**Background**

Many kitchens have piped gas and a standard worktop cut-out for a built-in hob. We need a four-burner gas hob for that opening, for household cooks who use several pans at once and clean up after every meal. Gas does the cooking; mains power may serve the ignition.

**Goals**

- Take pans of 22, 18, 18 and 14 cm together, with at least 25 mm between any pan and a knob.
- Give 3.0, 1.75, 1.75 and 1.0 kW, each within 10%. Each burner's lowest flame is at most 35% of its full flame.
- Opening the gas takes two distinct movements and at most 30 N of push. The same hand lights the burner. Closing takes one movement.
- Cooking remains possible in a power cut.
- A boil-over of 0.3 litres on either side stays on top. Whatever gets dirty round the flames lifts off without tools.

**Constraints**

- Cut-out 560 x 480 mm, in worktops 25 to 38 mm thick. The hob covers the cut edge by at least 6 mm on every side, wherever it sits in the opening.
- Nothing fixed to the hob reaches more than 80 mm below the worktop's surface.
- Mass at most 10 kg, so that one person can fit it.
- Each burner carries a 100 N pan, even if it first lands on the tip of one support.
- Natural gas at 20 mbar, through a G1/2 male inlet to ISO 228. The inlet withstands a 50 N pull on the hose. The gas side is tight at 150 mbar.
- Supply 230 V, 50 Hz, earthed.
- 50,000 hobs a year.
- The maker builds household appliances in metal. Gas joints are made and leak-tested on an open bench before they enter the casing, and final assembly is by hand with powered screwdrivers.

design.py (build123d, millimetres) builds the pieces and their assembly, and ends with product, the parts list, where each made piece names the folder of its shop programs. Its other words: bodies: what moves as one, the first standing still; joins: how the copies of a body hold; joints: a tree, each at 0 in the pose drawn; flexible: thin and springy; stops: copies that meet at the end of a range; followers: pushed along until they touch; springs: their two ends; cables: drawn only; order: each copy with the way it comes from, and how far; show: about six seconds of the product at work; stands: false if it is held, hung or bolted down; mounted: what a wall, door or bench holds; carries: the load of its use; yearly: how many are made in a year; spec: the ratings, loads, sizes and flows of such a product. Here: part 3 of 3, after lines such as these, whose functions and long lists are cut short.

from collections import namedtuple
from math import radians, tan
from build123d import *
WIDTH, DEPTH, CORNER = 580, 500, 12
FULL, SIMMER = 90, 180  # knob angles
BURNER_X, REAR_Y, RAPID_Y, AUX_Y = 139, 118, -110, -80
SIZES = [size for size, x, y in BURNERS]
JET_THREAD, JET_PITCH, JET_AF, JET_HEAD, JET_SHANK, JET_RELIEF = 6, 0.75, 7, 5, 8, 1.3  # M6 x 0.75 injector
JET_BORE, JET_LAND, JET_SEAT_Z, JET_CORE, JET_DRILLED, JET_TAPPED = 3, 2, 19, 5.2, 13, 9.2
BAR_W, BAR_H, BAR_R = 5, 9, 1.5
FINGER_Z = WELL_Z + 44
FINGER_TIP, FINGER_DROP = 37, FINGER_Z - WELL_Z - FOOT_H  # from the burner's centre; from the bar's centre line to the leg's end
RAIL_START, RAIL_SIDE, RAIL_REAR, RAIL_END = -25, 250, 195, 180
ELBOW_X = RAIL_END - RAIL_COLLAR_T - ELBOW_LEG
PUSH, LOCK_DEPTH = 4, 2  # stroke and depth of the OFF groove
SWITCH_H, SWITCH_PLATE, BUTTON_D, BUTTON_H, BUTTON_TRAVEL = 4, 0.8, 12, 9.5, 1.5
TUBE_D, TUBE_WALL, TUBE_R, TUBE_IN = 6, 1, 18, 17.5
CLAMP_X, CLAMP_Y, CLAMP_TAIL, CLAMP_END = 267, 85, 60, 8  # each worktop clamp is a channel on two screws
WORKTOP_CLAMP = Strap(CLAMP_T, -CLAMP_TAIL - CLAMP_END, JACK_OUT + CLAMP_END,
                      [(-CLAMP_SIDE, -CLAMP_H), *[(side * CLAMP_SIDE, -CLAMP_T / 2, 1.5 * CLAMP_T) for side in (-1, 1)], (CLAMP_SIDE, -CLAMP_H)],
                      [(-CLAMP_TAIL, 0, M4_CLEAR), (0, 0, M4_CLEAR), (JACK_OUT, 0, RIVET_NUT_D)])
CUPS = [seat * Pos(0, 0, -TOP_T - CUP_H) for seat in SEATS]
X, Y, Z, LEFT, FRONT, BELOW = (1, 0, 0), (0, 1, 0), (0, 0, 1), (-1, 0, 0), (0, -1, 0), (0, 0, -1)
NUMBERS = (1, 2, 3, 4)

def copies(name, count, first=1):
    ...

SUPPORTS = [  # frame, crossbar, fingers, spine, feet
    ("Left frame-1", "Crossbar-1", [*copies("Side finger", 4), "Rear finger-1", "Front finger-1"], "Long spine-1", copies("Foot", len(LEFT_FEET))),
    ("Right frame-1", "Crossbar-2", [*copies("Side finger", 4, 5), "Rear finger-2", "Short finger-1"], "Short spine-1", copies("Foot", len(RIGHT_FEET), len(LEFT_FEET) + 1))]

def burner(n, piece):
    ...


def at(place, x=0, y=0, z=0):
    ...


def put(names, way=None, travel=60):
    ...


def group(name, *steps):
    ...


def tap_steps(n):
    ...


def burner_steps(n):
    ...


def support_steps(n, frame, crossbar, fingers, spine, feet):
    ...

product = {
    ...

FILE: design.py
    "order": [
        put("Tray-1"), put(copies("Rivet nut", 8), BELOW), put("Rivet nut-13", Z),
        *[step for n in NUMBERS for step in tap_steps(n) + burner_steps(n)],
        group("gas train", put("Gas rail-1"), put(copies("Rail bracket", 4), BELOW), put(["Rail stopper-1", "Union nut-1"], LEFT), put("Rail collar-1", LEFT),
              # the welded and brazed rail goes to the plater before its taps are fitted
              *[put(f"@tap {n}", Z) for n in NUMBERS], put(copies("Tap clamp", 4), BELOW), put(copies("Saddle screw", 8), BELOW),
              put("Union gasket-1", LEFT), put("Inlet elbow-1", LEFT),
              # a jig holds the cups; the nuts ride loose and are screwed in once the tube is seated
              *[{"put": [f"@feed {n}"], "path": [[0, TUBE_IN + 2, 0], [0, 0, 90]]} for n in (2, 3, 1, 4)]),
        put("@gas train", Z, 90), put(copies("Bracket screw", 4) + copies("Cup screw", 4), BELOW),
        put(["Spark generator-1", "Terminal block-1", "Cord gland-1"], Z), put([*copies("Unit screw", 4), "Gland nut-1"], BELOW),
        put("Earth tag-1", Z), put("Earth washer-1", Z), put("Earth screw-1", Z), put("Mains plug-1", BELOW),  # and all the leads
        group("panel", put("Control panel-1"), put(copies("Weld bush", 6), BELOW)),
        group("top", put("Top-1"), put("Panel gasket-1", Z), put("@panel", Z), put(copies("Panel screw", 6), BELOW)),
        put("@top", Z), put(copies("Top screw", 8), Z), put(copies("Stem seal", 4), Z),
        *[step for n in NUMBERS for step in (group(f"grip {n}", put(f"Knob-{n}"), put(f"Knob insert-{n}", BELOW)), put(f"@grip {n}", Z))],
        # gasket and clamps are packed loose: the installer fits the gasket before the hob goes into the worktop and the clamps after
        put(copies("Long gasket", 2), BELOW, 80), put(copies("Short gasket", 2), BELOW, 80),
        *[group(f"clamp {n}", put(f"Worktop clamp-{n}"), put(f"Rivet nut-{n + 8}", Z), put(f"Jack screw-{n}", Z)) for n in NUMBERS],
        *[put(f"@clamp {n}", BELOW) for n in NUMBERS], put(copies("Clamp screw", 8), BELOW),
        put([burner(n, "crown") for n in NUMBERS], Z), put([burner(n, "cap") for n in NUMBERS], Z),
        *[step for n, support in enumerate(SUPPORTS, 1) for step in support_steps(n, *support)]],
    "show": [{"move": {"push 2": PUSH}, "seconds": 0.5}, {"move": {"turn 2": FULL}, "seconds": 1},
             {"move": {"push 2": LOCK_DEPTH, "push 4": PUSH}, "seconds": 0.5}, {"move": {"turn 2": SIMMER, "turn 4": FULL}, "seconds": 1.5},
             {"move": {"push 4": LOCK_DEPTH}, "seconds": 0.5}, {"move": {"turn 2": 0, "turn 4": 0}, "seconds": 1.5},
             {"move": {"push 2": 0, "push 4": 0}, "seconds": 0.5}],
    "stands": False,
    "mounted": ["Tray-1"],  # the worktop is gripped between the top's skirt and the gasket above it and the jack screws below it
    "carries": [{"on": [*fingers, spine], "newtons": 200} for _, _, fingers, spine, _ in SUPPORTS],  # a full pan on each burner

    "spec": {"size": [2 * (CLAMP_X + WORKTOP_CLAMP.end), DEPTH, None], "grams": 8000, "mates": [["Inlet elbow-1", "G1/2"]], "volts": 230, "watts": 1,
             "hot": {burner(n, "cap"): 450 for n in NUMBERS},
             "work": [{"drive": "push 2", "by": "finger", "out": "spark 2", "travel": BUTTON_TRAVEL, "newtons": 2}],
             "loads": [{"joint": "turn 2", "newton_metres": 2}, {"in": "Gas rail-1", "bar": 0.15},  # a hand against a stop; the leak test
                       {"on": "Long spine-1", "newtons": 100, "way": BELOW, "at": [-BURNER_X, REAR_Y - FINGER_TIP - 2, FINGER_Z + BAR_H / 2]},  # a pan set down on one tip
                       {"on": "Inlet elbow-1", "newtons": 50, "way": Y, "at": [ELBOW_X, RAIL_REAR, 0]},  # a pull on the hose
                       {"on": "Jack screw-1", "newtons": 600, "way": BELOW}],  # tightened to 0.5 N m
             "flows": [{"of": "natural gas", "bar": 0.02, "in": [ELBOW_X, RAIL_REAR, 2], "out": at(cup, z=JET_SEAT_Z + JET_HEAD - 0.5),
                        "open": {f"turn {n}": FULL, f"push {n}": LOCK_DEPTH}, "shut": {f"turn {n}": 0}, "bore": size.jet} for n, cup, size in zip(NUMBERS, CUPS, SIZES)]},
}
